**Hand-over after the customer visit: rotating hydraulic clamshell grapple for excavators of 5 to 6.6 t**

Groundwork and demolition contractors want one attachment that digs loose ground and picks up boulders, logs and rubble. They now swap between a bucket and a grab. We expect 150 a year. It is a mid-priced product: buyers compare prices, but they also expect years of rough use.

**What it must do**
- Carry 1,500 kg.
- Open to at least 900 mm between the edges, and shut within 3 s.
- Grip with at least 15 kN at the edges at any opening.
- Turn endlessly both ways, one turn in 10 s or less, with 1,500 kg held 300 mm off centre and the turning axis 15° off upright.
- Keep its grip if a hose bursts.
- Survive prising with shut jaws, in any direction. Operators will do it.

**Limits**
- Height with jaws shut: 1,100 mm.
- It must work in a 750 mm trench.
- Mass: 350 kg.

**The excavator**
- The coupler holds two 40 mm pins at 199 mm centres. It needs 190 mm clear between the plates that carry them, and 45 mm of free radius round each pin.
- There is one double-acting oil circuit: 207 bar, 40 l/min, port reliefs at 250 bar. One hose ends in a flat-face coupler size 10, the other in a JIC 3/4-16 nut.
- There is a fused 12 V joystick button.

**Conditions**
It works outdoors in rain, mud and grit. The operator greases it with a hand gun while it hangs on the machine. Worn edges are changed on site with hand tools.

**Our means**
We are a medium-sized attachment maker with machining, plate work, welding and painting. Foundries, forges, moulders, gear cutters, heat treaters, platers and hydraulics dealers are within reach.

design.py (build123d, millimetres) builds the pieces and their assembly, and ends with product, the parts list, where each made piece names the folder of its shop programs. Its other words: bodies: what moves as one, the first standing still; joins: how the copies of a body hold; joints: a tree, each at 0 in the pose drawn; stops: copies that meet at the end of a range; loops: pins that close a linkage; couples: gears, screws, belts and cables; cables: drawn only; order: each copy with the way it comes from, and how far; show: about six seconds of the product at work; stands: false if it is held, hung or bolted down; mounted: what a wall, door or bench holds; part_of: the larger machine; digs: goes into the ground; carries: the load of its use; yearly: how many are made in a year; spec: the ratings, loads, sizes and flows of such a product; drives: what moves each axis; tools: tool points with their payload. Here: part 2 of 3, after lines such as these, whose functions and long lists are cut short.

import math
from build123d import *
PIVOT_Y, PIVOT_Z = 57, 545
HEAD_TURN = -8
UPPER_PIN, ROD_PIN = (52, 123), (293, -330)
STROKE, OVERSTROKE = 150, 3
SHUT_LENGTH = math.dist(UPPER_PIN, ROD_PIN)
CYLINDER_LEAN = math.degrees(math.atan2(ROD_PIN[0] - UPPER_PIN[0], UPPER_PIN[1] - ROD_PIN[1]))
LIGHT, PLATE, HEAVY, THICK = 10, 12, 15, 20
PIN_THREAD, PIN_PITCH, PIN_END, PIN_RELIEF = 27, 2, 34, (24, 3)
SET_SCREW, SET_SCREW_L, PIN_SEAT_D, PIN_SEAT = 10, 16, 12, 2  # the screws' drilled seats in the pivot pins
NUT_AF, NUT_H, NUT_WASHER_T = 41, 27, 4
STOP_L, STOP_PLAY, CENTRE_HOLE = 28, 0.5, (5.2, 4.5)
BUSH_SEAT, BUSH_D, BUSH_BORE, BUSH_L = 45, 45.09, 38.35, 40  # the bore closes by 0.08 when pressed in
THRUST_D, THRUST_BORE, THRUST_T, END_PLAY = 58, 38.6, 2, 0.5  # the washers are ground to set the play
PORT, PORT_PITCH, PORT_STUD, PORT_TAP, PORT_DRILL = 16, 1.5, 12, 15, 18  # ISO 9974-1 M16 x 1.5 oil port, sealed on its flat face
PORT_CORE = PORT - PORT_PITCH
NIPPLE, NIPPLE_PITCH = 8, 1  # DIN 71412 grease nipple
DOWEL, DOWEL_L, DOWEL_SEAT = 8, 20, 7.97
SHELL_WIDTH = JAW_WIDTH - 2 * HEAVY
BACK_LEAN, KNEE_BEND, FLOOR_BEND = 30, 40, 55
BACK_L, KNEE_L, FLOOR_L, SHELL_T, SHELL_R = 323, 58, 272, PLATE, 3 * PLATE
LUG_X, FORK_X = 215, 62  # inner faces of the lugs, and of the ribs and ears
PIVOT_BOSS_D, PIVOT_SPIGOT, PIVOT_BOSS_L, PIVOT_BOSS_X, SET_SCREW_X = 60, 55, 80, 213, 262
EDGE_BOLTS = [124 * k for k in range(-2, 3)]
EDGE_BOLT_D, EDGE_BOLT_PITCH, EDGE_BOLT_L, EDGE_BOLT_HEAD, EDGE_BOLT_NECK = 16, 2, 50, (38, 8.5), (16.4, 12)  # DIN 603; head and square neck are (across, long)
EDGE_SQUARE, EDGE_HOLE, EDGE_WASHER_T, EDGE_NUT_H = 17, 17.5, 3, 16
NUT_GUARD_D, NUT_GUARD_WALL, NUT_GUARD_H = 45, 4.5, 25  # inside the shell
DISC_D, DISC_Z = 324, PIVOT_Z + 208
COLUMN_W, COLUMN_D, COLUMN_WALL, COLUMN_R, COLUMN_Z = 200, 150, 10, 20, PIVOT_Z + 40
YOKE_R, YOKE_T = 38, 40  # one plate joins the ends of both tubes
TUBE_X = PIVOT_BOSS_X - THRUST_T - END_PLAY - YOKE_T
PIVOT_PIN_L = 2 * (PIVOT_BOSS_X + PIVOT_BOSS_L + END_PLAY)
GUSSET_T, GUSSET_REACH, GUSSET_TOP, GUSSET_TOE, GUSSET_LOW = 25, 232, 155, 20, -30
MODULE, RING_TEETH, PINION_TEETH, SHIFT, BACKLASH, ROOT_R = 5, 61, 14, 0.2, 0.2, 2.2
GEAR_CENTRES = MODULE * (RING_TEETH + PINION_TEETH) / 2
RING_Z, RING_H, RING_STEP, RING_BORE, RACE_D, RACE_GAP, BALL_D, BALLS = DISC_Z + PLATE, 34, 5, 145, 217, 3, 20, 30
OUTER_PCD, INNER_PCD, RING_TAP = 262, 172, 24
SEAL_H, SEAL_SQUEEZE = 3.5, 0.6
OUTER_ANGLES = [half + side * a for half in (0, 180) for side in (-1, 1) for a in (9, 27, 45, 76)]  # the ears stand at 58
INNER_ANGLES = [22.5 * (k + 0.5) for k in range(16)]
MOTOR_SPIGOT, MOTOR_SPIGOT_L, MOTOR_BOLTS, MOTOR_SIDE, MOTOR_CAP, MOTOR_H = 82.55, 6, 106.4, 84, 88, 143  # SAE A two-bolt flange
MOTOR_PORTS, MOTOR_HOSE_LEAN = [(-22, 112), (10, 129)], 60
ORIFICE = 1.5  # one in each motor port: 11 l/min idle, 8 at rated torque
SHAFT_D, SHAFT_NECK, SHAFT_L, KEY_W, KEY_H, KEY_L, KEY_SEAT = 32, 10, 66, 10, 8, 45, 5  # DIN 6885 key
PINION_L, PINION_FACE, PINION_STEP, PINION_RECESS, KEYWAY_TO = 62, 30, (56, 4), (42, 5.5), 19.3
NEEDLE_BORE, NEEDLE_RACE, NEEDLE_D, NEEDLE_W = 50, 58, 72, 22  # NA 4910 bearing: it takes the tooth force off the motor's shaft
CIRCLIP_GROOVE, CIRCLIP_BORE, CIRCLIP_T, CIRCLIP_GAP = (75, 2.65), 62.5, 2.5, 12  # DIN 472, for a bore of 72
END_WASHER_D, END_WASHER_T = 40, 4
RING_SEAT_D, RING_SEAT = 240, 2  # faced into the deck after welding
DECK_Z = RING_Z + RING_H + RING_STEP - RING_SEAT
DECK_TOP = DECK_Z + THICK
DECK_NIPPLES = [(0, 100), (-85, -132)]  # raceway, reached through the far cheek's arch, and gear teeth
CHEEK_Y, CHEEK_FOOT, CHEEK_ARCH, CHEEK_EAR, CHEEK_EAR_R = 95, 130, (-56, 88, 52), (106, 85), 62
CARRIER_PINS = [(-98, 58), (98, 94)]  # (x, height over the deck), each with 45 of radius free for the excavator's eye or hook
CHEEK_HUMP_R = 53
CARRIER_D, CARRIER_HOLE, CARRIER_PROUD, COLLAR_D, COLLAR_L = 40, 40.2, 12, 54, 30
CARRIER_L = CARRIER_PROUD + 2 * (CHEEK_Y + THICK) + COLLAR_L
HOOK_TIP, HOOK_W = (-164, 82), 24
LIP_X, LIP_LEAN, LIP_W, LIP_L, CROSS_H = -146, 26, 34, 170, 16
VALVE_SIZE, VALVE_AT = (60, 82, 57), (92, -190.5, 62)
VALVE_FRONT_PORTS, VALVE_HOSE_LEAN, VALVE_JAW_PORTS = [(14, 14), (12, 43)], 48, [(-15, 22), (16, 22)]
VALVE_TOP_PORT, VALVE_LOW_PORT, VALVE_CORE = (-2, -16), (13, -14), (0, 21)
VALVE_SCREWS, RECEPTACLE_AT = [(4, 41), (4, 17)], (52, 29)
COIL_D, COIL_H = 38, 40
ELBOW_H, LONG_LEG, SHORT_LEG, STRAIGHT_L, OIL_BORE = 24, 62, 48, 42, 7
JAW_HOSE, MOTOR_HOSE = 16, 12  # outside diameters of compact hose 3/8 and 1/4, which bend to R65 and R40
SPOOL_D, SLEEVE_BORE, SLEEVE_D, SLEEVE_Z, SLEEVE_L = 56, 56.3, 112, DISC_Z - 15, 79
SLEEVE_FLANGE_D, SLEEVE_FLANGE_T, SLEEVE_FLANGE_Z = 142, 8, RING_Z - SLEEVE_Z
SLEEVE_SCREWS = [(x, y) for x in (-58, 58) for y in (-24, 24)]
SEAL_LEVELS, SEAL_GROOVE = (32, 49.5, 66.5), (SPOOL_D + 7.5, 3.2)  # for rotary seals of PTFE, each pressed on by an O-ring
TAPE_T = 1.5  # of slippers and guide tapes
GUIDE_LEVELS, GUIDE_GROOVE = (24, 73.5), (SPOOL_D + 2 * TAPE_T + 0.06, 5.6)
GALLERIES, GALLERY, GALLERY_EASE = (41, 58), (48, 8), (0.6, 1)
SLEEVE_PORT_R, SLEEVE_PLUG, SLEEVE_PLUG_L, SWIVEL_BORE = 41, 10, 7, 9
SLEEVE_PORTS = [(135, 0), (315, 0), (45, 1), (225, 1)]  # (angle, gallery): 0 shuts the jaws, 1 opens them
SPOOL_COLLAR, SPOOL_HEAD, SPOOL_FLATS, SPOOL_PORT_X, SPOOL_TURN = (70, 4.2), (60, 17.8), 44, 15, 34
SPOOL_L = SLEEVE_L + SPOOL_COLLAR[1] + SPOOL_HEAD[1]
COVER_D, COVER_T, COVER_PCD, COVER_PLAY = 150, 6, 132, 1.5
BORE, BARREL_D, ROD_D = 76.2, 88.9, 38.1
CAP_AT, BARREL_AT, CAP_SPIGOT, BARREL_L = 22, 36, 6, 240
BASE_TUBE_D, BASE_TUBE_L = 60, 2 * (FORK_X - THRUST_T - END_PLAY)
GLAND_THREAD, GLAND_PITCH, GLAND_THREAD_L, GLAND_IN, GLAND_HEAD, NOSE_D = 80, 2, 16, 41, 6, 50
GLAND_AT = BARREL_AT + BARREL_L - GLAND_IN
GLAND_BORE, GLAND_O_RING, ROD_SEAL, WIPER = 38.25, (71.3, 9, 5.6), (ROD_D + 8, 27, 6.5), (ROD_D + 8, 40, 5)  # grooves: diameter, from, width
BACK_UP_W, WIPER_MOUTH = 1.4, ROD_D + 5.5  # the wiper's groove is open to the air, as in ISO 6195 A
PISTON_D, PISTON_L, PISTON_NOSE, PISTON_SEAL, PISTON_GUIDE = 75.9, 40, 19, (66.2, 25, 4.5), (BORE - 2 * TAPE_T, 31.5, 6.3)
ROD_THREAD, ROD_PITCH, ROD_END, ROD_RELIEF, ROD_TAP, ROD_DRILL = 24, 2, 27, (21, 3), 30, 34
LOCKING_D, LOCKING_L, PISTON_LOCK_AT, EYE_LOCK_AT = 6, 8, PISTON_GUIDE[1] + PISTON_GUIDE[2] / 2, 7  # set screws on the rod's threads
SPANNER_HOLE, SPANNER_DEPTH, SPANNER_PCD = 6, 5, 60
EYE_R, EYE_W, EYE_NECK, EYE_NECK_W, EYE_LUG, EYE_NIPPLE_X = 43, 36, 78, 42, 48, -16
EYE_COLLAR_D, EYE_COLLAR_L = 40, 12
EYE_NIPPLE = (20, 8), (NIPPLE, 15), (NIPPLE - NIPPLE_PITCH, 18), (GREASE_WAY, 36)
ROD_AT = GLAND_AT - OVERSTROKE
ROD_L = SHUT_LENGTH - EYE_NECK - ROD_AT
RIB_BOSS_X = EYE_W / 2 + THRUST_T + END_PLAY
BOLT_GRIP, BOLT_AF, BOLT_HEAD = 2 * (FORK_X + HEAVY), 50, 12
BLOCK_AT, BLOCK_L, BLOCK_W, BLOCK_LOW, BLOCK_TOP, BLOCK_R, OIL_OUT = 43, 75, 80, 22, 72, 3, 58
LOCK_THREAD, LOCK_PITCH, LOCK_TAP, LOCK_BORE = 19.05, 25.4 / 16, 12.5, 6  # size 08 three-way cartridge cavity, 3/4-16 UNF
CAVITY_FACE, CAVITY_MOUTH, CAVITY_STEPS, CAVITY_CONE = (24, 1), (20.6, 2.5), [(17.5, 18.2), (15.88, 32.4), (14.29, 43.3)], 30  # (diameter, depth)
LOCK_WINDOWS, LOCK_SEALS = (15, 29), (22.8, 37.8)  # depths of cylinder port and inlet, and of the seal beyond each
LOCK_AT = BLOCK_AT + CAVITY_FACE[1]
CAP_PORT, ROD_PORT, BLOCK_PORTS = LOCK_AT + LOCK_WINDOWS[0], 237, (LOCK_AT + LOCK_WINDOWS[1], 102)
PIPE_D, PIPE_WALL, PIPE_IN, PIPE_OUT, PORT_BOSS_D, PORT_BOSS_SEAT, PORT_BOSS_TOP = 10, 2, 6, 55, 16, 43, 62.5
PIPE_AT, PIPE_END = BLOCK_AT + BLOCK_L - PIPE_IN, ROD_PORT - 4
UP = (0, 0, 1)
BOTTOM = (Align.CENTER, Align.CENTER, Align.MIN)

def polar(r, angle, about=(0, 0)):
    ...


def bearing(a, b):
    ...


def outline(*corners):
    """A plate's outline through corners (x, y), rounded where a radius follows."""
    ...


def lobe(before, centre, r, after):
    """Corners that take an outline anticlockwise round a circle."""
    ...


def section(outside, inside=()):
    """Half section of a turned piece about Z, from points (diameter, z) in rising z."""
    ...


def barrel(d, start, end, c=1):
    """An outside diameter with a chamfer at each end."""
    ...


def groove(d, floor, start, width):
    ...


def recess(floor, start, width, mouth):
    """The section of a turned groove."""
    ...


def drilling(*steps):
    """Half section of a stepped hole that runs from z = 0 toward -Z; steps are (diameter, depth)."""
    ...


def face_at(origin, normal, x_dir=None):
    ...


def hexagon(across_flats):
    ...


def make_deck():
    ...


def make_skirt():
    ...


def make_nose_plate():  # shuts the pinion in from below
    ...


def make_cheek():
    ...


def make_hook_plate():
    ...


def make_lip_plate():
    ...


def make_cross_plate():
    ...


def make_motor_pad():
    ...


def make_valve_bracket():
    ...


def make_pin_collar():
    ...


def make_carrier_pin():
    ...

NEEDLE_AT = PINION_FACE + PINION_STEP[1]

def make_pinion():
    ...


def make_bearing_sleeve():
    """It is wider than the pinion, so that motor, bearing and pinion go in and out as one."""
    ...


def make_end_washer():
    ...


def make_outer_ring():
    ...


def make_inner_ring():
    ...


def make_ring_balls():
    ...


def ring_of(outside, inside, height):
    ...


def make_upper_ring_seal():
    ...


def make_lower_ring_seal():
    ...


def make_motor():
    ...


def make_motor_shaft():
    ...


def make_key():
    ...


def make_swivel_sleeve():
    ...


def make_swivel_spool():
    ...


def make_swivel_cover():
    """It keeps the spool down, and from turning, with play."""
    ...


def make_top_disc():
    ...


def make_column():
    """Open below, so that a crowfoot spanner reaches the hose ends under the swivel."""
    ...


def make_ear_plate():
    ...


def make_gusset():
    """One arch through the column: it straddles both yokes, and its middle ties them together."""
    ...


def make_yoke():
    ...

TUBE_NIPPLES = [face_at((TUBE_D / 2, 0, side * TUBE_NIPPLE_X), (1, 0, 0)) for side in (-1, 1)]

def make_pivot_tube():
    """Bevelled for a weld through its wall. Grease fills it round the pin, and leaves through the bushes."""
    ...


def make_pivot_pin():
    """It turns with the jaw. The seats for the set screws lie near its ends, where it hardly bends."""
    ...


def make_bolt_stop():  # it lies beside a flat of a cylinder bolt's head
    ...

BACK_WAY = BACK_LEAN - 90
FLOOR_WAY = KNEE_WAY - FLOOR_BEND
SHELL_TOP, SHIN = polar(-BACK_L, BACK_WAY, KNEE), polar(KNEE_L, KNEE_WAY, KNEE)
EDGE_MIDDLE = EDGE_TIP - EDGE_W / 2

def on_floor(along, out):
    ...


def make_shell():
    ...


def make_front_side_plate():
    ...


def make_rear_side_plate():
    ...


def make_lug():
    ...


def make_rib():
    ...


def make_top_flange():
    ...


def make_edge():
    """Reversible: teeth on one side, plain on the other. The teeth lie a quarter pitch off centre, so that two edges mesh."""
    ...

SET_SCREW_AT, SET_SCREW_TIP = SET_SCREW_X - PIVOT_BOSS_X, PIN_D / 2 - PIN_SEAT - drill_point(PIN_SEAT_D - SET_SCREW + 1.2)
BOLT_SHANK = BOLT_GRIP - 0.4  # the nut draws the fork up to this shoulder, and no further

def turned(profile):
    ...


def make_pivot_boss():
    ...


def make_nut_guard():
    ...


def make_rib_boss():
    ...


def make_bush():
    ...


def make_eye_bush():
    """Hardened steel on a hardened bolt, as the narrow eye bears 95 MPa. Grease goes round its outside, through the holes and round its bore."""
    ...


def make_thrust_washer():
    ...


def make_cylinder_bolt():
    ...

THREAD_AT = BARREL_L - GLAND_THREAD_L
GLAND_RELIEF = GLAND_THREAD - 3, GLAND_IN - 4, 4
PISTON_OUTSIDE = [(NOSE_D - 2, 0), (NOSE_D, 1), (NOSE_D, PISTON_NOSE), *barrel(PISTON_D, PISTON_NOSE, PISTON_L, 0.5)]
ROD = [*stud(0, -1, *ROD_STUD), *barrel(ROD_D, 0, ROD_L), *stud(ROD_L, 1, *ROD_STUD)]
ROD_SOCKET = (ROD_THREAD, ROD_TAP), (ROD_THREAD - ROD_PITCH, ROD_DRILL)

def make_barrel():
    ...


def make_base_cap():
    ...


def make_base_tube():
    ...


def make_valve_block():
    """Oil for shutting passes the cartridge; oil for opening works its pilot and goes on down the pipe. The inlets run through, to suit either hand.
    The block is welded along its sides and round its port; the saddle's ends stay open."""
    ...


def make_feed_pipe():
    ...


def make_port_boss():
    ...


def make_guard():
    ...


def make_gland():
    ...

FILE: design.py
def make_piston():
    with BuildPart() as piston:
        revolve(section(PISTON_OUTSIDE), Axis.Z)
        for seat in (PISTON_SEAL, PISTON_GUIDE):
            revolve(recess(*seat, BORE), Axis.Z, mode=Mode.SUBTRACT)
        revolve(Pos(0, 0, PISTON_L) * drilling(*ROD_SOCKET), Axis.Z, mode=Mode.SUBTRACT)
        with Locations((0, 0, PISTON_L)), GridLocations(SPANNER_PCD, 0, 2, 1):
            Hole(SPANNER_HOLE / 2, SPANNER_DEPTH)
        with Locations(face_at((0, PISTON_D / 2, PISTON_LOCK_AT), (0, 1, 0))):  # the guide ring shuts the set screw in
            Hole(LOCKING_D / 2, PISTON_D / 2)
    return piston.part


def make_rod():
    return turned([ROD])


def eye_outline():
    neck, throat = EYE_NECK_W / 2, (-56, -EYE_NECK_W / 2, 20)
    return outline((-EYE_NECK, neck), (-EYE_NECK, -neck), throat, *lobe(throat, (0, 0), EYE_R, (-8, EYE_LUG)), (-8, EYE_LUG, 8), (-40, EYE_LUG, 10), (-62, neck, 12))


def make_rod_eye():
    with BuildPart() as eye:
        extrude(eye_outline(), EYE_W / 2, UP, both=True)
        Hole(BUSH_SEAT / 2)
        chamfer(eye.edges().filter_by(GeomType.CIRCLE).filter_by(lambda e: abs(e.radius - BUSH_SEAT / 2) < 0.01), 0.5)
        place = face_at((-EYE_NECK, 0, 0), (-1, 0, 0))
        revolve(place * drilling(*ROD_SOCKET), Axis(place), mode=Mode.SUBTRACT)
        revolve(place * recess(EYE_COLLAR_D, -EYE_COLLAR_L, EYE_COLLAR_L, 2 * EYE_COLLAR_D), Axis(place), mode=Mode.SUBTRACT)
        place = face_at((EYE_NIPPLE_X, EYE_LUG, 0), (0, 1, 0))  # the nipple lies sunk, out of harm's way
        revolve(place * drilling(*EYE_NIPPLE), Axis(place), mode=Mode.SUBTRACT)
        with Locations(face_at((EYE_LOCK_AT - EYE_NECK, -EYE_COLLAR_D / 2, 0), (0, -1, 0))):
            Hole(LOCKING_D / 2, EYE_COLLAR_D / 2)
    return eye.part


# ---- Bought parts
def make_o_ring(inside, cord=3):
    with BuildPart() as ring:
        Torus((inside + cord) / 2, cord / 2)
    return ring.part


def make_rod_seal():
    floor, width = ROD_SEAL[0], ROD_SEAL[2] - 0.6
    return turned([[(floor + 0.8, 0), (floor, width)], [(floor - 2, 0), ((floor + ROD_D) / 2, 3), (ROD_D + 2, 0.1), (ROD_D - 0.8, 0.1), (ROD_D, width)]])


def make_wiper():
    floor, width = WIPER[0], WIPER[2] - 0.2
    return turned([[(floor, 0), (floor, width), (WIPER_MOUTH - 0.6, width), (ROD_D + 1.5, width + 2.8)], [(ROD_D + 2.4, 0), (ROD_D + 1.4, width - 1), (ROD_D - 0.8, width + 2.8)]])


def make_piston_seal():
    return ring_of(BORE + 1.6, PISTON_SEAL[0], PISTON_SEAL[2] - 0.2)


def split_ring(outside, inside, height, gap=2):
    with BuildPart() as tape:
        add(ring_of(outside, inside, height))
        Box(outside, gap, outside, align=(Align.MIN, Align.CENTER, Align.CENTER), mode=Mode.SUBTRACT)
    return tape.part


def socket_screw(d, length, head, high):
    with BuildPart() as screw:
        revolve(section([(d - 1.2, -length), (d, 0.6 - length), (d, 0), (head, 0), (head, 0.9 * high), (0.89 * head, high)]), Axis.Z)
        extrude(Pos(0, 0, high) * hexagon(d * 5 / 6), 0.55 * high, (0, 0, -1), mode=Mode.SUBTRACT)
    return screw.part


def hex_bolt(d, length, across_flats, head):
    with BuildPart() as bolt:
        extrude(hexagon(across_flats), head, UP)
        revolve(section(barrel(1.16 * across_flats, 0, head, 0.08 * across_flats)), Axis.Z, mode=Mode.INTERSECT)
        revolve(section([(d - 1.2, -length), (d, 0.6 - length), (d, 0)]), Axis.Z)
    return bolt.part


def locknut(d, across_flats, metal, height):
    with BuildPart() as nut:
        extrude(hexagon(across_flats), metal, UP)
        revolve(section(barrel(1.16 * across_flats, 0, metal, 0.08 * across_flats)), Axis.Z, mode=Mode.INTERSECT)
        revolve(section([(0.94 * across_flats, metal), (0.94 * across_flats, height - 0.07 * across_flats), (0.8 * across_flats, height)]), Axis.Z)
        Hole(d / 2)
    return nut.part


def set_screw(d, length):
    with BuildPart() as screw:
        revolve(section([(d - 1.2, -length), (d, 0.6 - length), (d, 0)]), Axis.Z)
        extrude(hexagon(d / 2), 4, (0, 0, -1), mode=Mode.SUBTRACT)
    return screw.part


def make_carriage_bolt():
    r, rim, crown, (square, neck) = EDGE_BOLT_D / 2, EDGE_BOLT_HEAD[0] / 2, EDGE_BOLT_HEAD[1], EDGE_BOLT_NECK
    with BuildPart() as bolt:
        with BuildSketch(Plane.XZ):
            with BuildLine():
                Polyline((0, crown), (0, -EDGE_BOLT_L), (r - 0.6, -EDGE_BOLT_L), (r, 0.6 - EDGE_BOLT_L), (r, 0), (rim, 0), (rim, 1))
                TangentArc((0, crown), (rim, 1), tangent=(1, 0))
            make_face()
        revolve(axis=Axis.Z)
        Box(square, square, neck, align=(Align.CENTER, Align.CENTER, Align.MAX))
    return bolt.part


def make_nipple():
    with BuildPart() as nipple:
        extrude(hexagon(9), 3, UP)
        revolve(section([(NIPPLE, -5), (NIPPLE, 0), (6, 0), (6, 3), (4.5, 6), (6.5, 8), (4.5, 10.5)], [(2, -5), (2, 10.5)]), Axis.Z)
    return nipple.part


def make_angle_nipple():
    head = Location((0, 0, 5), (-45, 0, 0))
    with BuildPart() as nipple:
        extrude(hexagon(9), 8, UP)
        revolve(section([(NIPPLE, -5), (NIPPLE, 0)]), Axis.Z)
        revolve(head * section([(6, 0), (6, 6), (4.5, 9), (6.5, 11), (4.5, 13.5)]), Axis(head))
        revolve(section([(2, -5), (2, 5.5)]), Axis.Z, mode=Mode.SUBTRACT)
        revolve(head * section([(1.8, 0), (1.8, 13.5)]), Axis(head), mode=Mode.SUBTRACT)
    return nipple.part


PORT_THREAD = [(PORT - 1.5, -PORT_STUD), (PORT, 0.75 - PORT_STUD), (PORT, 0)]


def make_port_plug():
    with BuildPart() as plug:
        revolve(section([*PORT_THREAD, (21, 0), (21, 2.5), (20, 3)]), Axis.Z)
        extrude(Pos(0, 0, 3) * hexagon(8), 7, (0, 0, -1), mode=Mode.SUBTRACT)
    return plug.part


def ferrule(hose, start, end):
    d = hose + 5
    return [(d - 4, start), (d, start + 2), *groove(d, d - 1.4, start + 7, 2), *groove(d, d - 1.4, end - 9, 2), (d, end)]


def make_straight_end():
    with BuildPart() as end:
        extrude(hexagon(22), 8, UP)
        revolve(section([*PORT_THREAD, (14, 0), (14, 12), *ferrule(JAW_HOSE, 12, STRAIGHT_L)]), Axis.Z)
        Hole(OIL_BORE / 2)
    return end.part


def elbow_end(hose, leg):
    """A 90 degree hose end: its stud points to -Z, its hose to +X."""
    bend, tube, along = 12, hose - 2, Plane((0, 0, ELBOW_H), z_dir=(1, 0, 0))
    with BuildPart() as end:
        extrude(hexagon(22), 8, UP)
        revolve(section([*PORT_THREAD, (tube, 0), (tube, ELBOW_H - bend)]), Axis.Z)
        Hole(tube / 4)
        with BuildSketch(Plane.XY.offset(ELBOW_H - bend)):
            Circle(tube / 2)
            Circle(tube / 4, mode=Mode.SUBTRACT)
        revolve(axis=Axis((bend, 0, ELBOW_H - bend), (0, 1, 0)), revolution_arc=90)
        if leg > SHORT_LEG:  # swivel nut
            extrude(along.offset(16) * hexagon(hose + 5), 13, (1, 0, 0))
        revolve(along.location * section([(tube, bend), (tube, leg - 32), *ferrule(hose, leg - 32, leg)]), Axis(along.location))
        revolve(along.location * section([(tube / 2, bend), (tube / 2, leg)]), Axis(along.location), mode=Mode.SUBTRACT)
    return end.part


def make_coupler():
    with BuildPart() as coupler:
        extrude(hexagon(24), 14, UP)
        revolve(section([*PORT_THREAD, (23, 0), (23, 28), (19.7, 30), *groove(19.7, 17, 35, 4), (19.7, 47), (18, 48)]), Axis.Z)
    return coupler.part


def make_supply_elbow():
    """The excavator's second hose screws on from the side, clear of the cylinders that swing under it."""
    drop = 38
    along = Plane((0, 0, drop), z_dir=(1, 0, 0))
    with BuildPart() as elbow:
        extrude(hexagon(22), 8, UP)
        revolve(section([*PORT_THREAD, (19, 0), (19, drop + 8), (15, drop + 10)]), Axis.Z)
        revolve(along.location * section([(16, 0), (16, 12), (19.05, 13), (19.05, 24), (16.3, 25), (11, 28.5)]), Axis(along.location))  # JIC 3/4-16 nose
        revolve(section([(SWIVEL_BORE, -PORT_STUD), (SWIVEL_BORE, drop + 5)]), Axis.Z, mode=Mode.SUBTRACT)
        revolve(along.location * section([(OIL_BORE, 0), (OIL_BORE, 29)]), Axis(along.location), mode=Mode.SUBTRACT)
    return elbow.part


def make_restrictor():
    length = PORT_DRILL - PORT_STUD - 0.2
    return turned([barrel(PORT_CORE - 0.2, 0, length, 0.4), [(ORIFICE, 0), (ORIFICE, 2), (OIL_BORE, 2), (OIL_BORE, length)]])


def make_lock_cartridge():
    """A counterbalance valve, drawn open: it lets oil in, holds it, and lets it out at its pilot's call or above its setting."""
    neck, lands = CAVITY_MOUTH[0] - 3.6, []
    for (d, _), at in zip(CAVITY_STEPS[1:], LOCK_SEALS):
        land = barrel(d - 0.06, at - 3, at + 3, 0.4)
        lands += [(11, at - 3), *land[:2], *groove(d - 0.06, d - 2.8, at - 1.2, 2.4), *land[2:], (11, at + 3)]
    with BuildPart() as cartridge:
        extrude(hexagon(19), 12, (0, 0, -1))
        revolve(section([(12, -16), (13, -15), (13, -3), (22.5, -3), (22.5, 0), (neck, 0), (neck, CAVITY_MOUTH[1]), (LOCK_THREAD, CAVITY_MOUTH[1]),
                         *barrel(LOCK_THREAD, 0, LOCK_TAP - 2.5)[2:], (11, LOCK_TAP - 2.5), *lands]), Axis.Z)
        revolve(section([(LOCK_BORE, depth) for depth in LOCK_WINDOWS]), Axis.Z, mode=Mode.SUBTRACT)
        with Locations(*[face_at((0, 0, depth), way) for depth, way in zip(LOCK_WINDOWS, ((0, 1, 0), (1, 0, 0)))]):
            Hole(5.5 / 2)
    return cartridge.part


def hose_port(at, lean):
    """A port that faces the front, for an elbow that points down to the left."""
    x, z = polar(-1, lean)
    return face_at(at, (0, -1, 0), (x, 0, z))


VALVE_FRONT = [hose_port((x, -VALVE_SIZE[1] / 2, z), VALVE_HOSE_LEAN) for x, z in VALVE_FRONT_PORTS]
VALVE_UNDER = [face_at((*at, 0), (0, 0, -1), (*polar(1, SPOOL_TURN + 90), 0)) for at in VALVE_JAW_PORTS]
VALVE_SUPPLY = [Pos(*VALVE_TOP_PORT, VALVE_SIZE[2]), face_at((*VALVE_LOW_PORT, 0), (0, 0, -1), (1, 0, 0))]
VALVE_FIXINGS = [face_at((VALVE_SIZE[0] / 2, *at), (1, 0, 0)) for at in VALVE_SCREWS]
COIL_TOP = VALVE_SIZE[2] + COIL_H


def make_selector_valve():
    with BuildPart() as valve:
        Box(*VALVE_SIZE, align=BOTTOM)
        fillet(valve.edges().filter_by(Axis.Z), 3)
        for place in VALVE_FRONT + VALVE_UNDER + VALVE_SUPPLY:
            revolve(place * drilling((PORT, PORT_TAP)), Axis(place), mode=Mode.SUBTRACT)
        with Locations(*VALVE_FIXINGS):
            Hole(8 / 2, 13)
        with Locations((*VALVE_CORE, VALVE_SIZE[2])):  # the solenoid's core tube
            Cylinder(8, COIL_H - 1, align=BOTTOM)
            Cylinder(5, COIL_H + 13, align=BOTTOM)
    return valve.part


def make_selector_coil():
    with BuildPart() as coil:
        Cylinder(COIL_D / 2, COIL_H, align=BOTTOM)
        with Locations((COIL_D / 2, 0, COIL_H - 12)):
            Box(12, 14, 14)
        Cylinder(8.1, COIL_H - 0.5, align=BOTTOM, mode=Mode.SUBTRACT)
        Hole(5.3)
    return coil.part


def make_receptacle():
    with BuildPart() as receptacle:
        Box(16, 18, 3, align=BOTTOM)
        with Locations((16, 0)):
            Box(17, 44, 18, align=BOTTOM)
        with Locations((16, 16, 9)):
            Box(13, 12, 14, mode=Mode.SUBTRACT)
        Hole(6.6 / 2)
    return receptacle.part


# ---- Where things stand. The front jaw and cylinder are placed; the rear ones are the same, turned half round.
SIDES = [Location(), Rot(0, 0, 180)]
HEAD = Rot(0, 0, HEAD_TURN)
DECK = HEAD * Pos(0, 0, DECK_TOP)
JAW = face_at((0, -PIVOT_Y, PIVOT_Z), (-1, 0, 0), (0, -1, 0))
CYLINDER = JAW * face_at((*UPPER_PIN, 0), (*polar(1, CYLINDER_LEAN - 90), 0), (0, 0, -1))
JAWS, CYLINDERS = [side * JAW for side in SIDES], [side * CYLINDER for side in SIDES]
HANDS = [Location(), Rot(180, 0, 0)]  # the two ends of a pin
FRAME = face_at((0, 0, PIVOT_Z), (-1, 0, 0), (0, -1, 0))
EDGE = face_at((*on_floor(EDGE_MIDDLE, 0), 0), (*polar(1, FLOOR_WAY + 90), 0), (0, 0, 1))
EDGE_HOLES = [jaw * EDGE * Pos(x, 0) for jaw in JAWS for x in EDGE_BOLTS]
PIVOTS = [jaw * Rot(0, 0, BACK_LEAN) for jaw in JAWS]
PIVOT_BOSSES = [pivot * hand * Pos(0, 0, PIVOT_BOSS_X) for pivot in PIVOTS for hand in HANDS]
BASE_TUBES = [c * face_at((-BASE_TUBE_L / 2, 0, 0), (1, 0, 0), (0, 1, 0)) for c in CYLINDERS]
EYES = [c * face_at((0, 0, SHUT_LENGTH), (-1, 0, 0), (0, 0, 1)) for c in CYLINDERS]
CYLINDER_BOLTS = [face_at((BOLT_GRIP / 2, side * (PIVOT_Y + out), PIVOT_Z + up), (-1, 0, 0), (0, 1, 0)) for side in (-1, 1) for out, up in (UPPER_PIN, ROD_PIN)]
BOLT_STOPS = [bolt * Rot(0, 0, -90) * Pos(BOLT_AF / 2 + STOP_PLAY, 0, -LIGHT) for bolt in CYLINDER_BOLTS]
NUT_SEATS = [jaw * hand * Pos(0, 0, PIVOT_PIN_L / 2) for jaw in JAWS for hand in HANDS] + [bolt * Pos(0, 0, BOLT_GRIP) for bolt in CYLINDER_BOLTS]
BLOCK_INLETS, BLOCK_BLANKS = [[c * face_at((hand * way * BLOCK_W / 2, OIL_OUT, at), (hand * way, 0, 0), (0, 1, 0)) for c, hand in zip(CYLINDERS, (-1, 1)) for at in BLOCK_PORTS] for way in (1, -1)]
HOOK_SLOPE = bearing(HOOK_TIP, CARRIER_PINS[0]) + math.degrees(math.asin(CHEEK_HUMP_R / math.dist(HOOK_TIP, CARRIER_PINS[0])))
CARRIERS = [DECK * face_at((x, CHEEK_Y + THICK, z), (0, 1, 0), (way, 0, 0)) for (x, z), way in zip(CARRIER_PINS, (-1, 1))]
KEEPERS = [c * face_at((COLLAR_D / 2, 0, COLLAR_L / 2), (1, 0, 0), (0, 1, 0)) for c in CARRIERS]
MOTOR = DECK * Pos(0, -GEAR_CENTRES, THICK)
SHAFT = MOTOR * Rot(0, 0, 90 + HEAD_TURN * RING_TEETH / PINION_TEETH)
PINION = SHAFT * Pos(0, 0, -SHAFT_NECK - PINION_L)
MOTOR_OUTLETS = [hose_port((x, -MOTOR_CAP / 2, z), MOTOR_HOSE_LEAN) for x, z in MOTOR_PORTS]
VALVE = DECK * Pos(VALVE_AT)
BRACKET = VALVE * face_at((VALVE_SIZE[0] / 2, 0, 0), (1, 0, 0), (0, 1, 0))
COIL = VALVE * Pos(*VALVE_CORE, VALVE_SIZE[2])
RECEPTACLE = BRACKET * Pos(*RECEPTACLE_AT, LIGHT) * Rot(0, 0, 180)
RING, SLEEVE = Pos(0, 0, RING_Z), Pos(0, 0, SLEEVE_Z)
DOWELS = [seat * Pos(0, side * pcd / 2, -DOWEL_L / 2) for seat, pcd in ((DECK * Pos(0, 0, RING_SEAT - THICK), INNER_PCD), (RING, OUTER_PCD)) for side in (-1, 1)]
SPOOL = HEAD * SLEEVE * Rot(0, 0, SPOOL_TURN)
LONG_ELBOWS = [MOTOR * p for p in MOTOR_OUTLETS] + [VALVE * p for p in VALVE_FRONT]
SHORT_ELBOWS = [VALVE * p for p in VALVE_UNDER] + [SPOOL * Pos(side * SPOOL_PORT_X, 0, SPOOL_L) * Rot(0, 0, -90) for side in (-1, 1)]
SLEEVE_OUTLETS = [SLEEVE * face_at((*polar(SLEEVE_PORT_R, a), 0), (0, 0, -1)) for a, _ in SLEEVE_PORTS]
SLEEVE_PLUGS = [SLEEVE * face_at((*polar(SLEEVE_D / 2 - 0.3, a), GALLERIES[g]), (*polar(1, a), 0)) for a, g in SLEEVE_PORTS]
NIPPLES = ([DECK * Pos(DECK_NIPPLES[1])] + [pivot * place for pivot in PIVOTS for place in TUBE_NIPPLES]
           + [t * face_at((BASE_TUBE_D / 2, 0, BASE_TUBE_L / 2), (1, 0, 0)) for t in BASE_TUBES] + [e * face_at((EYE_NIPPLE_X, EYE_LUG - EYE_NIPPLE[0][1], 0), (0, 1, 0)) for e in EYES])
PISTON_AT = ROD_AT - PISTON_L
LOCKING_SCREWS = [c * face_at((0, side * (ROD_THREAD / 2 + LOCKING_L), at), (0, side, 0)) for c in CYLINDERS for side, at in ((1, PISTON_AT + PISTON_LOCK_AT), (-1, ROD_AT + ROD_L + EYE_LOCK_AT))]


def pair(inner, thickness):
    """Two plates either side of the middle."""
    return [Pos(0, 0, inner), Pos(0, 0, -inner - thickness)]


def copies(piece, places):
    return [place * piece for place in places]


def in_jaws(piece, *places):
    return [jaw * place * piece for jaw in JAWS for place in places]


def in_cylinders(piece, at, turn=Location()):
    return [c * Pos(0, 0, at) * turn * piece for c in CYLINDERS]


if __name__ == "__main__":
    thrust_washer, bush, in_block = make_thrust_washer(), make_bush(), Pos(0, OIL_OUT)
    assembly = Compound(children=[
        HEAD * Pos(0, 0, DECK_Z) * make_deck(),  # Deck-1
        HEAD * RING * make_skirt(),  # Skirt-1
        HEAD * RING * make_nose_plate(),  # Nose plate-1
        *copies(make_cheek(), [DECK * face_at((0, y, 0), (0, -1, 0), (1, 0, 0)) for y in (-CHEEK_Y, CHEEK_Y + THICK)]),  # Cheek
        *copies(make_cross_plate(), [DECK * side * face_at((LIGHT - CHEEK_FOOT, 0, 0), (-1, 0, 0), UP) for side in SIDES]),  # Cross plate
        DECK * Pos(HOOK_TIP[0], 0, HOOK_TIP[1]) * Rot(0, -HOOK_SLOPE, 0) * Pos(0, 0, -LIGHT) * make_hook_plate(),  # Hook plate-1
        DECK * Pos(LIP_X, 0, 0) * Rot(0, -90 - LIP_LEAN, 0) * Pos(0, 0, -LIGHT) * make_lip_plate(),  # Lip plate-1
        MOTOR * Pos(0, 0, -THICK) * make_motor_pad(),  # Motor pad-1
        BRACKET * make_valve_bracket(),  # Valve bracket-1
        *copies(make_pin_collar(), CARRIERS),  # Pin collar
        *copies(make_carrier_pin(), [c * Pos(0, 0, COLLAR_L - CARRIER_L) for c in CARRIERS]),  # Carrier pin
        *copies(hex_bolt(10, 70, 16, 6.4), KEEPERS),  # Keeper bolt
        *copies(locknut(10, 16, 8.4, 11.4), [k * Pos(0, 0, -COLLAR_D) * Rot(180, 0, 0) for k in KEEPERS] + [COIL * Pos(0, 0, COIL_H)]),  # Locknut M10
        RING * make_outer_ring(),  # Slewing ring gear-1
        HEAD * RING * make_inner_ring(),  # Slewing ring inner-1
        RING * Pos(0, 0, (RING_H + RING_STEP) / 2) * make_ring_balls(),  # Slewing ring balls-1
        RING * Pos(0, 0, RING_H - SEAL_SQUEEZE) * make_upper_ring_seal(),  # Slewing ring upper seal-1
        RING * Pos(0, 0, RING_STEP + SEAL_SQUEEZE - SEAL_H) * make_lower_ring_seal(),  # Slewing ring lower seal-1
        *copies(turned([barrel(DOWEL, 0, DOWEL_L, 0.8)]), DOWELS),  # Dowel
        *copies(socket_screw(12, 35, 18, 12), [DECK * Pos(polar(INNER_PCD / 2, a)) for a in INNER_ANGLES]),  # Deck screw
        *copies(socket_screw(12, 30, 18, 7), [Pos(*polar(OUTER_PCD / 2, a), DISC_Z) * Rot(180, 0, 0) for a in OUTER_ANGLES]),  # Disc screw
        *copies(socket_screw(12, 30, 18, 12), [MOTOR * Pos(side * MOTOR_BOLTS / 2, 0, HEAVY) for side in (-1, 1)]),  # Motor screw
        MOTOR * make_motor(),  # Motor-1
        SHAFT * make_motor_shaft(),  # Motor shaft-1
        SHAFT * Pos(SHAFT_D / 2 - KEY_SEAT, 0, -(SHAFT_L + SHAFT_NECK) / 2) * make_key(),  # Key-1
        PINION * make_pinion(),  # Pinion-1
        MOTOR * Pos(0, 0, -2 * THICK) * make_bearing_sleeve(),  # Bearing sleeve-1
        PINION * Pos(0, 0, NEEDLE_AT) * ring_of(NEEDLE_D, NEEDLE_RACE + 0.04, NEEDLE_W),  # Pinion bearing outer-1
        PINION * Pos(0, 0, NEEDLE_AT) * ring_of(NEEDLE_RACE, NEEDLE_BORE, NEEDLE_W),  # Pinion bearing inner-1
        PINION * Pos(0, 0, NEEDLE_AT + NEEDLE_W + 0.05) * split_ring(CIRCLIP_GROOVE[0], CIRCLIP_BORE, CIRCLIP_T, CIRCLIP_GAP),  # Circlip-1
        PINION * Pos(0, 0, PINION_RECESS[1] - END_WASHER_T) * make_end_washer(),  # End washer-1
        *copies(hex_bolt(8, 20, 13, 5.3), [PINION * Pos(0, 0, PINION_RECESS[1] - END_WASHER_T) * Rot(180, 0, 0)] + [VALVE * p * Pos(0, 0, LIGHT) for p in VALVE_FIXINGS]),  # Bolt M8
        VALVE * make_selector_valve(),  # Selector valve-1
        COIL * make_selector_coil(),  # Selector coil-1
        RECEPTACLE * make_receptacle(),  # Receptacle-1
        VALVE * VALVE_SUPPLY[0] * make_coupler(),  # Coupler-1
        VALVE * VALVE_SUPPLY[1] * make_supply_elbow(),  # Supply elbow-1
        *copies(make_restrictor(), [MOTOR * p * Pos(0, 0, -PORT_DRILL) for p in MOTOR_OUTLETS]),  # Restrictor
        *copies(elbow_end(MOTOR_HOSE, LONG_LEG), LONG_ELBOWS),  # Long elbow
        *copies(elbow_end(JAW_HOSE, SHORT_LEG), SHORT_ELBOWS),  # Short elbow
        SLEEVE * make_swivel_sleeve(),  # Swivel sleeve-1
        SPOOL * make_swivel_spool(),  # Swivel spool-1
        DECK * make_swivel_cover(),  # Swivel cover-1
        *copies(make_o_ring(58.6, 2.62), [SLEEVE * Pos(0, 0, z) for z in SEAL_LEVELS]),  # Swivel energiser
        *copies(ring_of(SPOOL_D + 2 * TAPE_T, SPOOL_D, 3), [SLEEVE * Pos(0, 0, z - 1.5) for z in SEAL_LEVELS]),  # Swivel seal
        *copies(split_ring(GUIDE_GROOVE[0], GUIDE_GROOVE[0] - 2 * TAPE_T, 5.4), [SLEEVE * Pos(0, 0, z - 2.7) for z in GUIDE_LEVELS]),  # Swivel guide
        *copies(set_screw(SLEEVE_PLUG, SLEEVE_PLUG_L), SLEEVE_PLUGS),  # Taper plug
        *copies(socket_screw(6, 12, 10, 6), [DECK * Pos(*polar(COVER_PCD / 2, 90 * k), COVER_T) for k in range(4)] + [RECEPTACLE * Pos(0, 0, 3)]),  # Screw M6
        *copies(socket_screw(6, 16, 10, 6), [Pos(*at, RING_Z + SLEEVE_FLANGE_T) for at in SLEEVE_SCREWS]),  # Sleeve screw
        *copies(make_straight_end(), SLEEVE_OUTLETS + BLOCK_INLETS),  # Straight end
        Pos(0, 0, DISC_Z) * make_top_disc(),  # Top disc-1
        Pos(0, 0, COLUMN_Z) * make_column(),  # Column-1
        *copies(make_ear_plate(), [FRAME * p for p in pair(FORK_X, HEAVY)]),  # Ear plate
        face_at((0, GUSSET_T / 2, PIVOT_Z), (0, -1, 0), (1, 0, 0)) * make_gusset(),  # Gusset-1
        *copies(make_pivot_tube(), PIVOTS),  # Pivot tube
        *copies(make_yoke(), [FRAME * hand * Pos(0, 0, TUBE_X) for hand in HANDS]),  # Yoke
        *in_jaws(bush, *pair(TUBE_X, BUSH_L)),  # Bush
        *copies(make_pivot_pin(), [pivot * Pos(0, 0, -PIVOT_PIN_L / 2) for pivot in PIVOTS]),  # Pivot pin
        *copies(set_screw(SET_SCREW, SET_SCREW_L), [boss * face_at((SET_SCREW_TIP + SET_SCREW_L, 0, SET_SCREW_AT), (1, 0, 0)) for boss in PIVOT_BOSSES]),  # Set screw
        *copies(make_cylinder_bolt(), CYLINDER_BOLTS),  # Cylinder bolt
        *copies(make_bolt_stop(), BOLT_STOPS[::2]),  # Ear stop
        *copies(make_bolt_stop(), BOLT_STOPS[1::2]),  # Rib stop
        *copies(ring_of(50, PIN_THREAD + 1, NUT_WASHER_T), NUT_SEATS),  # Nut washer
        *copies(locknut(PIN_THREAD, NUT_AF, 17, NUT_H), [seat * Pos(0, 0, NUT_WASHER_T) for seat in NUT_SEATS]),  # Pin nut
        *in_jaws(thrust_washer, *pair(TUBE_X + YOKE_T, THRUST_T)),  # Thrust washer
        *in_jaws(thrust_washer, *[Pos(UPPER_PIN) * p for p in pair(FORK_X - THRUST_T, THRUST_T)]),  # Thrust washer
        *in_jaws(thrust_washer, *[Pos(ROD_PIN) * p for p in pair(RIB_BOSS_X - THRUST_T, THRUST_T)]),  # Thrust washer
        *in_jaws(make_o_ring(THRUST_D), *[Pos(*ROD_PIN, side * (RIB_BOSS_X + EYE_W / 2) / 2) for side in (1, -1)]),  # Dirt seal

        *in_jaws(make_shell(), Location()),  # Shell
        *copies(make_front_side_plate(), [JAWS[0] * p for p in pair(SHELL_WIDTH / 2, HEAVY)]),  # Front side plate
        *copies(make_rear_side_plate(), [JAWS[1] * p for p in pair(SHELL_WIDTH / 2, HEAVY)]),  # Rear side plate
        *in_jaws(make_top_flange(), face_at((*SHELL_TOP, 0), (*polar(-1, BACK_WAY), 0), UP)),  # Top flange
        *in_jaws(make_lug(), *pair(LUG_X, HEAVY)),  # Lug
        *in_jaws(make_rib(), *pair(FORK_X, HEAVY)),  # Rib
        *copies(make_pivot_boss(), PIVOT_BOSSES),  # Pivot boss
        *in_jaws(make_rib_boss(), *[Pos(ROD_PIN) * hand * Pos(0, 0, RIB_BOSS_X) for hand in HANDS]),  # Rib boss
        *in_jaws(make_edge(), EDGE),  # Edge
        *copies(make_carriage_bolt(), [hole * Pos(0, 0, HEAVY) for hole in EDGE_HOLES]),  # Edge bolt
        *copies(ring_of(30, EDGE_BOLT_D + 1, EDGE_WASHER_T), [hole * Pos(0, 0, -SHELL_T - EDGE_WASHER_T) for hole in EDGE_HOLES]),  # Edge washer
        *copies(locknut(EDGE_BOLT_D, 24, 10.5, EDGE_NUT_H), [hole * Pos(0, 0, -SHELL_T - EDGE_WASHER_T) * Rot(180, 0, 0) for hole in EDGE_HOLES]),  # Edge nut
        *copies(make_nut_guard(), [hole * Pos(0, 0, -SHELL_T - NUT_GUARD_H) for hole in EDGE_HOLES]),  # Nut guard
        *copies(bush, [tube * Pos(0, 0, z) for tube in BASE_TUBES for z in (0, BASE_TUBE_L - BUSH_L)]),  # Bush
        *in_cylinders(make_barrel(), BARREL_AT),  # Barrel
        *in_cylinders(make_base_cap(), CAP_AT),  # Base cap
        *copies(make_base_tube(), BASE_TUBES),  # Base tube
        *in_cylinders(make_valve_block(), BLOCK_AT),  # Valve block
        *in_cylinders(make_feed_pipe(), PIPE_AT, Pos(0, PIPE_OUT)),  # Feed pipe
        *in_cylinders(make_port_boss(), ROD_PORT, face_at((0, PORT_BOSS_SEAT, 0), (0, 1, 0), (1, 0, 0))),  # Port boss
        *in_cylinders(make_guard(), BLOCK_AT + BLOCK_L),  # Guard
        *in_cylinders(make_lock_cartridge(), LOCK_AT, in_block),  # Lock valve
        *in_cylinders(make_o_ring(16.6, 2.2), LOCK_AT + CAVITY_MOUTH[1] / 2, in_block),  # Lock valve head seal
        *in_cylinders(make_o_ring(12.7, 1.8), LOCK_AT + LOCK_SEALS[0], in_block),  # Lock valve load seal
        *in_cylinders(make_o_ring(11.1, 1.8), LOCK_AT + LOCK_SEALS[1], in_block),  # Lock valve pilot seal
        *copies(make_port_plug(), BLOCK_BLANKS),  # Port plug
        *in_cylinders(make_gland(), GLAND_AT),  # Gland
        *in_cylinders(make_o_ring(71), GLAND_AT + GLAND_O_RING[1] + (GLAND_O_RING[2] - BACK_UP_W) / 2),  # Gland seal
        *in_cylinders(split_ring(BORE - 0.04, GLAND_O_RING[0], BACK_UP_W, 0.2), GLAND_AT + sum(GLAND_O_RING[1:]) - BACK_UP_W),  # Back-up ring
        *in_cylinders(make_rod_seal(), GLAND_AT + ROD_SEAL[1] + 0.3),  # Rod seal
        *in_cylinders(make_wiper(), GLAND_AT + WIPER[1] + 0.1),  # Wiper
        *in_cylinders(make_piston(), PISTON_AT),  # Piston
        *in_cylinders(make_piston_seal(), PISTON_AT + PISTON_SEAL[1] + 0.1),  # Piston seal
        *in_cylinders(split_ring(BORE - 0.06, PISTON_GUIDE[0], PISTON_GUIDE[2] - 0.2), PISTON_AT + PISTON_GUIDE[1] + 0.1),  # Guide ring
        *in_cylinders(make_rod(), ROD_AT),  # Rod
        *copies(make_rod_eye(), EYES),  # Rod eye
        *copies(set_screw(LOCKING_D, LOCKING_L), LOCKING_SCREWS),  # Locking screw
        *copies(make_eye_bush(), [eye * Pos(0, 0, -EYE_W / 2) for eye in EYES]),  # Eye bush
        DECK * Pos(DECK_NIPPLES[0]) * make_angle_nipple(),  # Angle nipple-1
        *copies(make_nipple(), NIPPLES),  # Grease nipple
    ])


# ---- The product
def names(piece, *numbers):
    return [f"{piece}-{n}" for n in numbers]


def span(piece, first, last):
    return names(piece, *range(first, last + 1))


def share(side, **counts):
    """The front (0) or rear (1) half of the copies of pieces, by how many each side has."""
    return [name for piece, n in counts.items() for name in span(piece.replace("_", " "), side * n + 1, (side + 1) * n)]


def point(place, *at):
    return [round(v, 3) for v in (place * Pos(*at)).position]


def way(place, *along):
    return [round(v, 6) for v in (place * Pos(*along)).position - place.position]


def thread(male, d, pitch, start, end, place=Location()):
    return {"male": male, "d": d, "pitch": pitch, "from": point(place, 0, 0, start), "to": point(place, 0, 0, end)}


def made(piece, material, finish, *threads):
    return {piece: {"folder": piece.lower().replace(" ", "_"), "material": material, "finish": finish, **({"threads": list(threads)} if threads else {})}}


def bought(piece, name, finish="zinc steel", material="steel", grams=None, threads=()):
    return {piece: {"bought": name, "finish": finish, "material": material, **({"grams": grams} if grams else {}), **({"threads": list(threads)} if threads else {})}}


def put(*pieces, way_in=UP, travel=60, **more):
    return {"put": list(pieces), "from": list(way_in), "travel": travel, **more}


def slid(piece, *moves):
    return {"put": [piece], "path": list(moves)}


def first(*pieces):
    return {"put": list(pieces)}


def seated(piece):
    """A seal that is stretched or folded into its groove."""
    return {"put": [piece], "in_place": "opened"}


def screwed(piece, places, start=1, travel=40):
    return [put(f"{piece}-{start + k}", way_in=way(place, 0, 0, 1), travel=travel) for k, place in enumerate(places)]


S355, WEAR, TEMPERED, SHAFTING, CASED = "structural steel S355", "wear steel 450 HB", "alloy steel 42CrMo4", "hardened shaft steel", "case-hardening steel 16MnCr5"
BRONZE, IRON = "phosphor bronze", "ductile iron"
BLUE, WHITE, RED = "#1f6fd0 paint", "#eceff2 paint", "#c8160f paint"
SLEWING_RING = "four-point slewing ring, external gear 305 pitch diameter, module 5, sealed"
ORBITAL_MOTOR = "orbital hydraulic motor 250 cm3, SAE A flange, high-pressure shaft seal, cross-port reliefs 140 bar"
NEEDLE_BEARING = f"sealed needle roller bearing NA 4910 2RS, {NEEDLE_BORE} x {NEEDLE_D} x {NEEDLE_W}"
COUNTERBALANCE = "vented counterbalance valve cartridge, size 08, 350 bar, 30 l/min, set to 250 bar, with its seals"
ROTARY_SEAL = "rotary seal 56 x 63.5 x 3.2, filled PTFE with its O-ring, 300 bar"
STUD = thread(True, PORT, PORT_PITCH, 0, -PORT_STUD)
X, Y, DOWN = (1, 0, 0), (0, 1, 0), (0, 0, -1)
LEFT, FRONT = (-1, 0, 0), (0, -1, 0)
HEAD_X, HEAD_Y, HEAD_LEFT, HEAD_FRONT = (way(HEAD, *v) for v in (X, Y, LEFT, FRONT))
NAMES = ("front", "rear")

PIECES = {}
for finish, material, group in (
        (BLUE, S355, ("Deck", "Skirt", "Nose plate", "Cheek", "Cross plate", "Hook plate", "Lip plate", "Motor pad", "Valve bracket", "Pin collar", "Swivel cover")),
        (WHITE, S355, ("Top disc", "Column", "Ear plate", "Gusset", "Pivot tube", "Yoke")),  # S355 stands for the maker's A514
        (WHITE, S355, ("Base cap", "Base tube", "Valve block", "Feed pipe", "Port boss", "Guard")),
        (RED, WEAR, ("Shell", "Front side plate", "Rear side plate", "Top flange", "Lug", "Rib", "Edge")),
        (RED, S355, ("Pivot boss", "Rib boss", "Nut guard")),
        ("bronze", BRONZE, ("Bush", "Thrust washer"))):
    for piece in group:
        PIECES |= made(piece, material, finish)
PIECES |= {piece: {"folder": "bolt_stop", "material": S355, "finish": finish} for piece, finish in (("Ear stop", WHITE), ("Rib stop", RED))}
for entry in (
        made("Eye bush", CASED, "steel"),
        made("Bearing sleeve", "steel C45", "steel"),
        made("Carrier pin", SHAFTING, "blackened steel"),
        made("Pivot pin", TEMPERED, RED, thread(True, PIN_THREAD, PIN_PITCH, -PIN_RELIEF[1], -PIN_END),
             thread(True, PIN_THREAD, PIN_PITCH, PIVOT_PIN_L + PIN_RELIEF[1], PIVOT_PIN_L + PIN_END)),  # only its ends are painted
        made("Cylinder bolt", TEMPERED, "zinc steel", thread(True, PIN_THREAD, PIN_PITCH, BOLT_SHANK + PIN_RELIEF[1], BOLT_SHANK + PIN_END)),
        made("Pinion", TEMPERED, "steel"),
        made("End washer", "steel C45", "zinc steel"),
        made("Swivel sleeve", IRON, "blackened steel"),
        made("Swivel spool", TEMPERED, "chrome"),
        made("Barrel", S355, WHITE, thread(False, GLAND_THREAD, GLAND_PITCH, THREAD_AT, BARREL_L)),
        made("Gland", IRON, WHITE, thread(True, GLAND_THREAD, GLAND_PITCH, GLAND_IN - GLAND_THREAD_L, GLAND_RELIEF[1])),
        made("Piston", IRON, "steel", thread(False, ROD_THREAD, ROD_PITCH, PISTON_L, PISTON_L - ROD_TAP)),
        made("Rod", TEMPERED, "chrome", thread(True, ROD_THREAD, ROD_PITCH, -ROD_RELIEF[1], -ROD_END), thread(True, ROD_THREAD, ROD_PITCH, ROD_L + ROD_RELIEF[1], ROD_L + ROD_END)),
        made("Rod eye", S355, WHITE, thread(False, ROD_THREAD, ROD_PITCH, EYE_NECK, EYE_NECK - ROD_TAP, Rot(0, -90, 0))),
        bought("Slewing ring gear", SLEWING_RING, "steel", grams=8600, threads=[thread(False, 12, 1.75, 0, RING_TAP, Pos(polar(OUTER_PCD / 2, a))) for a in OUTER_ANGLES]),
        bought("Slewing ring inner", SLEWING_RING, "steel", grams=4400, threads=[thread(False, 12, 1.75, 0, -RING_TAP, Pos(*polar(INNER_PCD / 2, a), RING_H + RING_STEP)) for a in INNER_ANGLES]),
        bought("Slewing ring balls", SLEWING_RING, "steel", grams=1000),
        bought("Slewing ring upper seal", SLEWING_RING, "black rubber", "rubber NBR"),
        bought("Slewing ring lower seal", SLEWING_RING, "black rubber", "rubber NBR"),
        bought("Motor", ORBITAL_MOTOR, BLUE, "cast iron", 7600, [thread(False, PORT, PORT_PITCH, 0, -PORT_TAP, p) for p in MOTOR_OUTLETS]),
        bought("Motor shaft", ORBITAL_MOTOR, "steel", grams=650, threads=[thread(False, 8, 1.25, -SHAFT_L, 20 - SHAFT_L)]),
        bought("Pinion bearing outer", NEEDLE_BEARING, "steel", grams=190),
        bought("Pinion bearing inner", NEEDLE_BEARING, "steel", grams=110),
        bought("Circlip", f"internal circlip DIN 472 {NEEDLE_D} x {CIRCLIP_T}", "blackened steel", "spring steel"),
        bought("Key", f"parallel key DIN 6885 A {KEY_W} x {KEY_H} x {KEY_L}", "steel"),
        bought("Selector valve", "six-port two-position selector valve with shock valves on its idle ports, 250 bar, 60 l/min", BLUE, "cast iron", 2200,
               [*(thread(False, PORT, PORT_PITCH, 0, -PORT_TAP, p) for p in VALVE_FRONT + VALVE_UNDER + VALVE_SUPPLY), *(thread(False, 8, 1.25, 0, -13, p) for p in VALVE_FIXINGS),
                thread(True, 10, 1.5, COIL_TOP - 1, COIL_TOP + 13, Pos(VALVE_CORE))]),
        bought("Selector coil", "solenoid coil 12 V 30 W, two-core lead", "black plastic", "PA6-GF30", 250),
        bought("Receptacle", "sealed two-pin receptacle DT04-2P with bracket, 13 A", "dark grey plastic", "PA6-GF30", 15),
        bought("Coupler", "flat-face hydraulic coupler ISO 16028 size 10, male, M16 x 1.5", threads=[STUD]),
        bought("Supply elbow", "adjustable elbow adapter, M16 x 1.5 stud to JIC 3/4-16", threads=[STUD]),
        bought("Restrictor", "drop-in orifice 1.5 for an M16 x 1.5 port", "steel"),
        bought("Long elbow", "hose end 1/4, 90 degrees with swivel nut, swivelling stud M16 x 1.5", threads=[STUD]),
        bought("Short elbow", "hose end 3/8, 90 degrees compact, swivelling stud M16 x 1.5", threads=[STUD]),
        bought("Straight end", "hose end 3/8, straight, swivelling stud M16 x 1.5", threads=[STUD]),
        bought("Lock valve", COUNTERBALANCE, WHITE, threads=[thread(True, LOCK_THREAD, LOCK_PITCH, CAVITY_MOUTH[1], LOCK_TAP - 2.5)]),
        *(bought(f"Lock valve {job} seal", COUNTERBALANCE, "black rubber", "rubber NBR") for job in ("head", "load", "pilot")),
        bought("Port plug", "screw plug DIN 908 M16 x 1.5 with captive seal", WHITE, threads=[STUD]),
        bought("Taper plug", "taper plug DIN 906 M10 x 1", threads=[thread(True, SLEEVE_PLUG, 1, 0, -SLEEVE_PLUG_L)]),
        bought("Grease nipple", "grease nipple DIN 71412 A M8 x 1", threads=[thread(True, NIPPLE, NIPPLE_PITCH, 0, -5)]),
        bought("Angle nipple", "grease nipple DIN 71412 B M8 x 1, 45 degrees", threads=[thread(True, NIPPLE, NIPPLE_PITCH, 0, -5)]),
        bought("Nut washer", "hardened washer ISO 7089 27, 300 HV"),
        bought("Edge washer", f"hardened washer ISO 7089 {EDGE_BOLT_D}, 300 HV"),
        bought("Edge nut", f"nylon-insert locknut DIN 985 M{EDGE_BOLT_D}, class 10", threads=[thread(False, EDGE_BOLT_D, EDGE_BOLT_PITCH, 0, EDGE_NUT_H)]),
        bought("Pin nut", "nylon-insert locknut DIN 985 M27 x 2", threads=[thread(False, PIN_THREAD, PIN_PITCH, 0, NUT_H)]),
        bought("Disc screw", "low-head socket screw DIN 7984 M12 x 30, class 10.9", "blackened steel", threads=[thread(True, 12, 1.75, 0, -30)]),
        bought("Edge bolt", f"carriage bolt DIN 603 M{EDGE_BOLT_D} x {EDGE_BOLT_L}, class 10.9", RED, threads=[thread(True, EDGE_BOLT_D, EDGE_BOLT_PITCH, -EDGE_BOLT_NECK[1], -EDGE_BOLT_L)]),
        bought("Swivel seal", ROTARY_SEAL, "brown plastic", "PTFE"),
        bought("Swivel energiser", ROTARY_SEAL, "black rubber", "rubber NBR"),
        bought("Swivel guide", "split guide tape 1.5 x 5.4 for a 56 shaft", "brown plastic", "PTFE"),
        bought("Gland seal", "ORING 71x3", "black rubber", "rubber NBR"),
        bought("Back-up ring", "split back-up ring for an O-ring 71 x 3", "white plastic", "PTFE"),
        bought("Dirt seal", "ORING 58x3", "black rubber", "rubber NBR"),
        bought("Rod seal", "U-cup rod seal 38.1 x 46.1 x 5.9", "blue rubber", "TPU"),
        bought("Wiper", "rod wiper 38.1 x 46.1 x 4.8", "black rubber", "rubber NBR"),
        bought("Piston seal", "piston seal 76.2 x 66.2 x 4.3", "blue rubber", "TPU"),
        bought("Guide ring", "split guide tape 1.5 x 6.1 for a 76.2 bore", "brown plastic", "PTFE")):
    PIECES |= entry
for piece in ("Circlip", "Swivel seal", "Swivel guide", "Back-up ring", "Guide ring"):
    PIECES[piece]["flexible"] = True
PIECES |= {piece: {"bought": name} for piece, name in {
    "Motor screw": "ISO4762 M12x30", "Deck screw": "ISO4762 M12x35 10.9", "Screw M6": "ISO4762 M6x12", "Sleeve screw": "ISO4762 M6x16", "Bolt M8": "ISO4017 M8x20",
    "Keeper bolt": "ISO4017 M10x70", "Locknut M10": "ISO7040 M10", "Set screw": "ISO4026 M10x16", "Locking screw": "ISO4026 M6x8", "Dowel": "ISO2338 8x20"}.items()}

BODIES = {
    "head": ["Deck-1"],
    "frame": ["Top disc-1", "Column-1", "Gusset-1", "Slewing ring gear-1", "Slewing ring balls-1", "Slewing ring lower seal-1", "Swivel sleeve-1",
              *(name for side in (0, 1) for name in share(side, Ear_plate=1, Ear_stop=1, Pivot_tube=1, Yoke=1, Bush=2, Taper_plug=2, Straight_end=2, Swivel_guide=1)),
              *names("Dowel", 3, 4), *span("Disc screw", 1, 16), *span("Sleeve screw", 1, 4), *span("Swivel seal", 1, 3), *span("Swivel energiser", 1, 3), *span("Grease nipple", 2, 5),
              *names("Cylinder bolt", 1, 3), *names("Nut washer", 5, 7), *names("Pin nut", 5, 7), *span("Thrust washer", 1, 8)],
    "pinion": ["Motor shaft-1", "Key-1", "Pinion-1", "Pinion bearing inner-1", "End washer-1", "Bolt M8-1"]}

# Screws without a locknut go in with thread locker. Welds are MAG fillets, or butt welds at skirt, pivot tubes and base caps; their beads are left off
JOINS = [[a, b, "weld"] for a, others in {
    "Deck-1": ["Skirt-1", "Lip plate-1", "Motor pad-1", *names("Cheek", 1, 2), *names("Cross plate", 1, 2)],
    "Skirt-1": ["Nose plate-1"],
    "Cheek-1": ["Hook plate-1", "Valve bracket-1", *names("Cross plate", 1, 2)],
    "Cheek-2": ["Hook plate-1", *names("Pin collar", 1, 2), *names("Cross plate", 1, 2)],
    "Column-1": ["Top disc-1", "Gusset-1", *names("Ear plate", 1, 2)],
    "Ear plate-1": ["Top disc-1", "Gusset-1"],
    "Ear plate-2": ["Top disc-1", "Gusset-1", *names("Ear stop", 1, 2)],
    "Pivot tube-1": [*names("Ear plate", 1, 2), *names("Yoke", 1, 2)],
    "Pivot tube-2": [*names("Ear plate", 1, 2), *names("Yoke", 1, 2)],
    "Gusset-1": names("Yoke", 1, 2)}.items() for b in others]
JOINS += [[a, b, "press"] for a, others in {
    "Deck-1": ["Bearing sleeve-1", *names("Dowel", 1, 2)],
    "Motor pad-1": ["Bearing sleeve-1"],
    "Pinion-1": ["Pinion bearing inner-1"],
    "Top disc-1": names("Dowel", 3, 4),
    "Yoke-1": names("Bush", 1, 4),
    "Yoke-2": names("Bush", 2, 3)}.items() for b in others]

JOINTS = [{"name": "rotate", "type": "hinge", "on": "head", "moves": "frame", "at": [0, 0, RING_Z], "axis": UP},
          {"name": "pinion", "type": "hinge", "on": "head", "moves": "pinion", "at": point(MOTOR, 0, 0, 0), "axis": UP}]
LOOPS, STOPS = [], []


def pivot_angle(length):
    """The angle at a jaw's pivot between the two pins of its cylinder."""
    short, long = math.hypot(*UPPER_PIN), math.hypot(*ROD_PIN)
    return math.degrees(math.acos((short ** 2 + long ** 2 - length ** 2) / (2 * short * long)))


OPENING = pivot_angle(SHUT_LENGTH) - pivot_angle(SHUT_LENGTH - STROKE)
SUPPLY_BAR, RELIEF_BAR, SUPPLY_L_MIN, MOTOR_BAR, MOTOR_CM3, MOTOR_L_MIN = 207, 250, 40, 100, 250, 10
PISTON_AREA = math.pi * BORE ** 2 / 4
PUSH = SUPPLY_BAR / 10 * PISTON_AREA
GRIP, GRIP_TORQUE = 21000, 9e6  # N between the edges at relief pressure; N mm at a pivot, the least over the stroke, less friction
ROD_SPEED = SUPPLY_L_MIN / 2 * 1e6 / 60 / PISTON_AREA
RATIO = RING_TEETH / PINION_TEETH
SLEW_TORQUE = MOTOR_CM3 * MOTOR_BAR / (20 * math.pi) * 0.85 * RATIO * 0.95
DRIVES = [{"joint": "rotate", "by": ["Motor-1", "Motor shaft-1"], "rated": round(SLEW_TORQUE), "peak": round(1.4 * SLEW_TORQUE), "speed": round(6000 * MOTOR_L_MIN / MOTOR_CM3 / RATIO)}]

FLOWS = [{"of": "oil", "bar": SUPPLY_BAR, "in": point(SHORT_ELBOWS[2 + gallery], 0, 0, 5), "out": point(outlet, 0, 0, 20), "bore": 5} for outlet, (_, gallery) in zip(SLEEVE_OUTLETS, SLEEVE_PORTS)]

ORDER = [
    {"group": "frame weldment", "steps": [
        first("Ear plate-1"), put("Pivot tube-1", "Pivot tube-2", way_in=X, travel=300), put("Ear plate-2", way_in=X, travel=130),
        put("Yoke-1", way_in=LEFT), put("Yoke-2", *names("Ear stop", 1, 2), way_in=X), put("Gusset-1", travel=200), put("Column-1", travel=170), put("Top disc-1"),
        put(*names("Bush", 1, 4), way_in=LEFT), put(*names("Bush", 2, 3), way_in=X), *screwed("Grease nipple", NIPPLES[1:5], 2, 10)]},
    first("@frame weldment"),
    {"group": "swivel", "steps": [
        first("Swivel sleeve-1"), *screwed("Taper plug", SLEEVE_PLUGS), *map(seated, span("Swivel energiser", 1, 3) + span("Swivel seal", 1, 3) + names("Swivel guide", 1, 2)),
        put("Swivel spool-1", travel=90), *screwed("Straight end", SLEEVE_OUTLETS)]},
    put("@swivel", travel=90), put(*span("Sleeve screw", 1, 4)), put(*names("Dowel", 3, 4)),
    put("Slewing ring gear-1", "Slewing ring inner-1", "Slewing ring balls-1", "Slewing ring upper seal-1", "Slewing ring lower seal-1", travel=90),
    *(slid(f"Disc screw-{k}", (0, 0, -32), (*polar(100, a), 0)) for k, a in enumerate(OUTER_ANGLES, 1)),
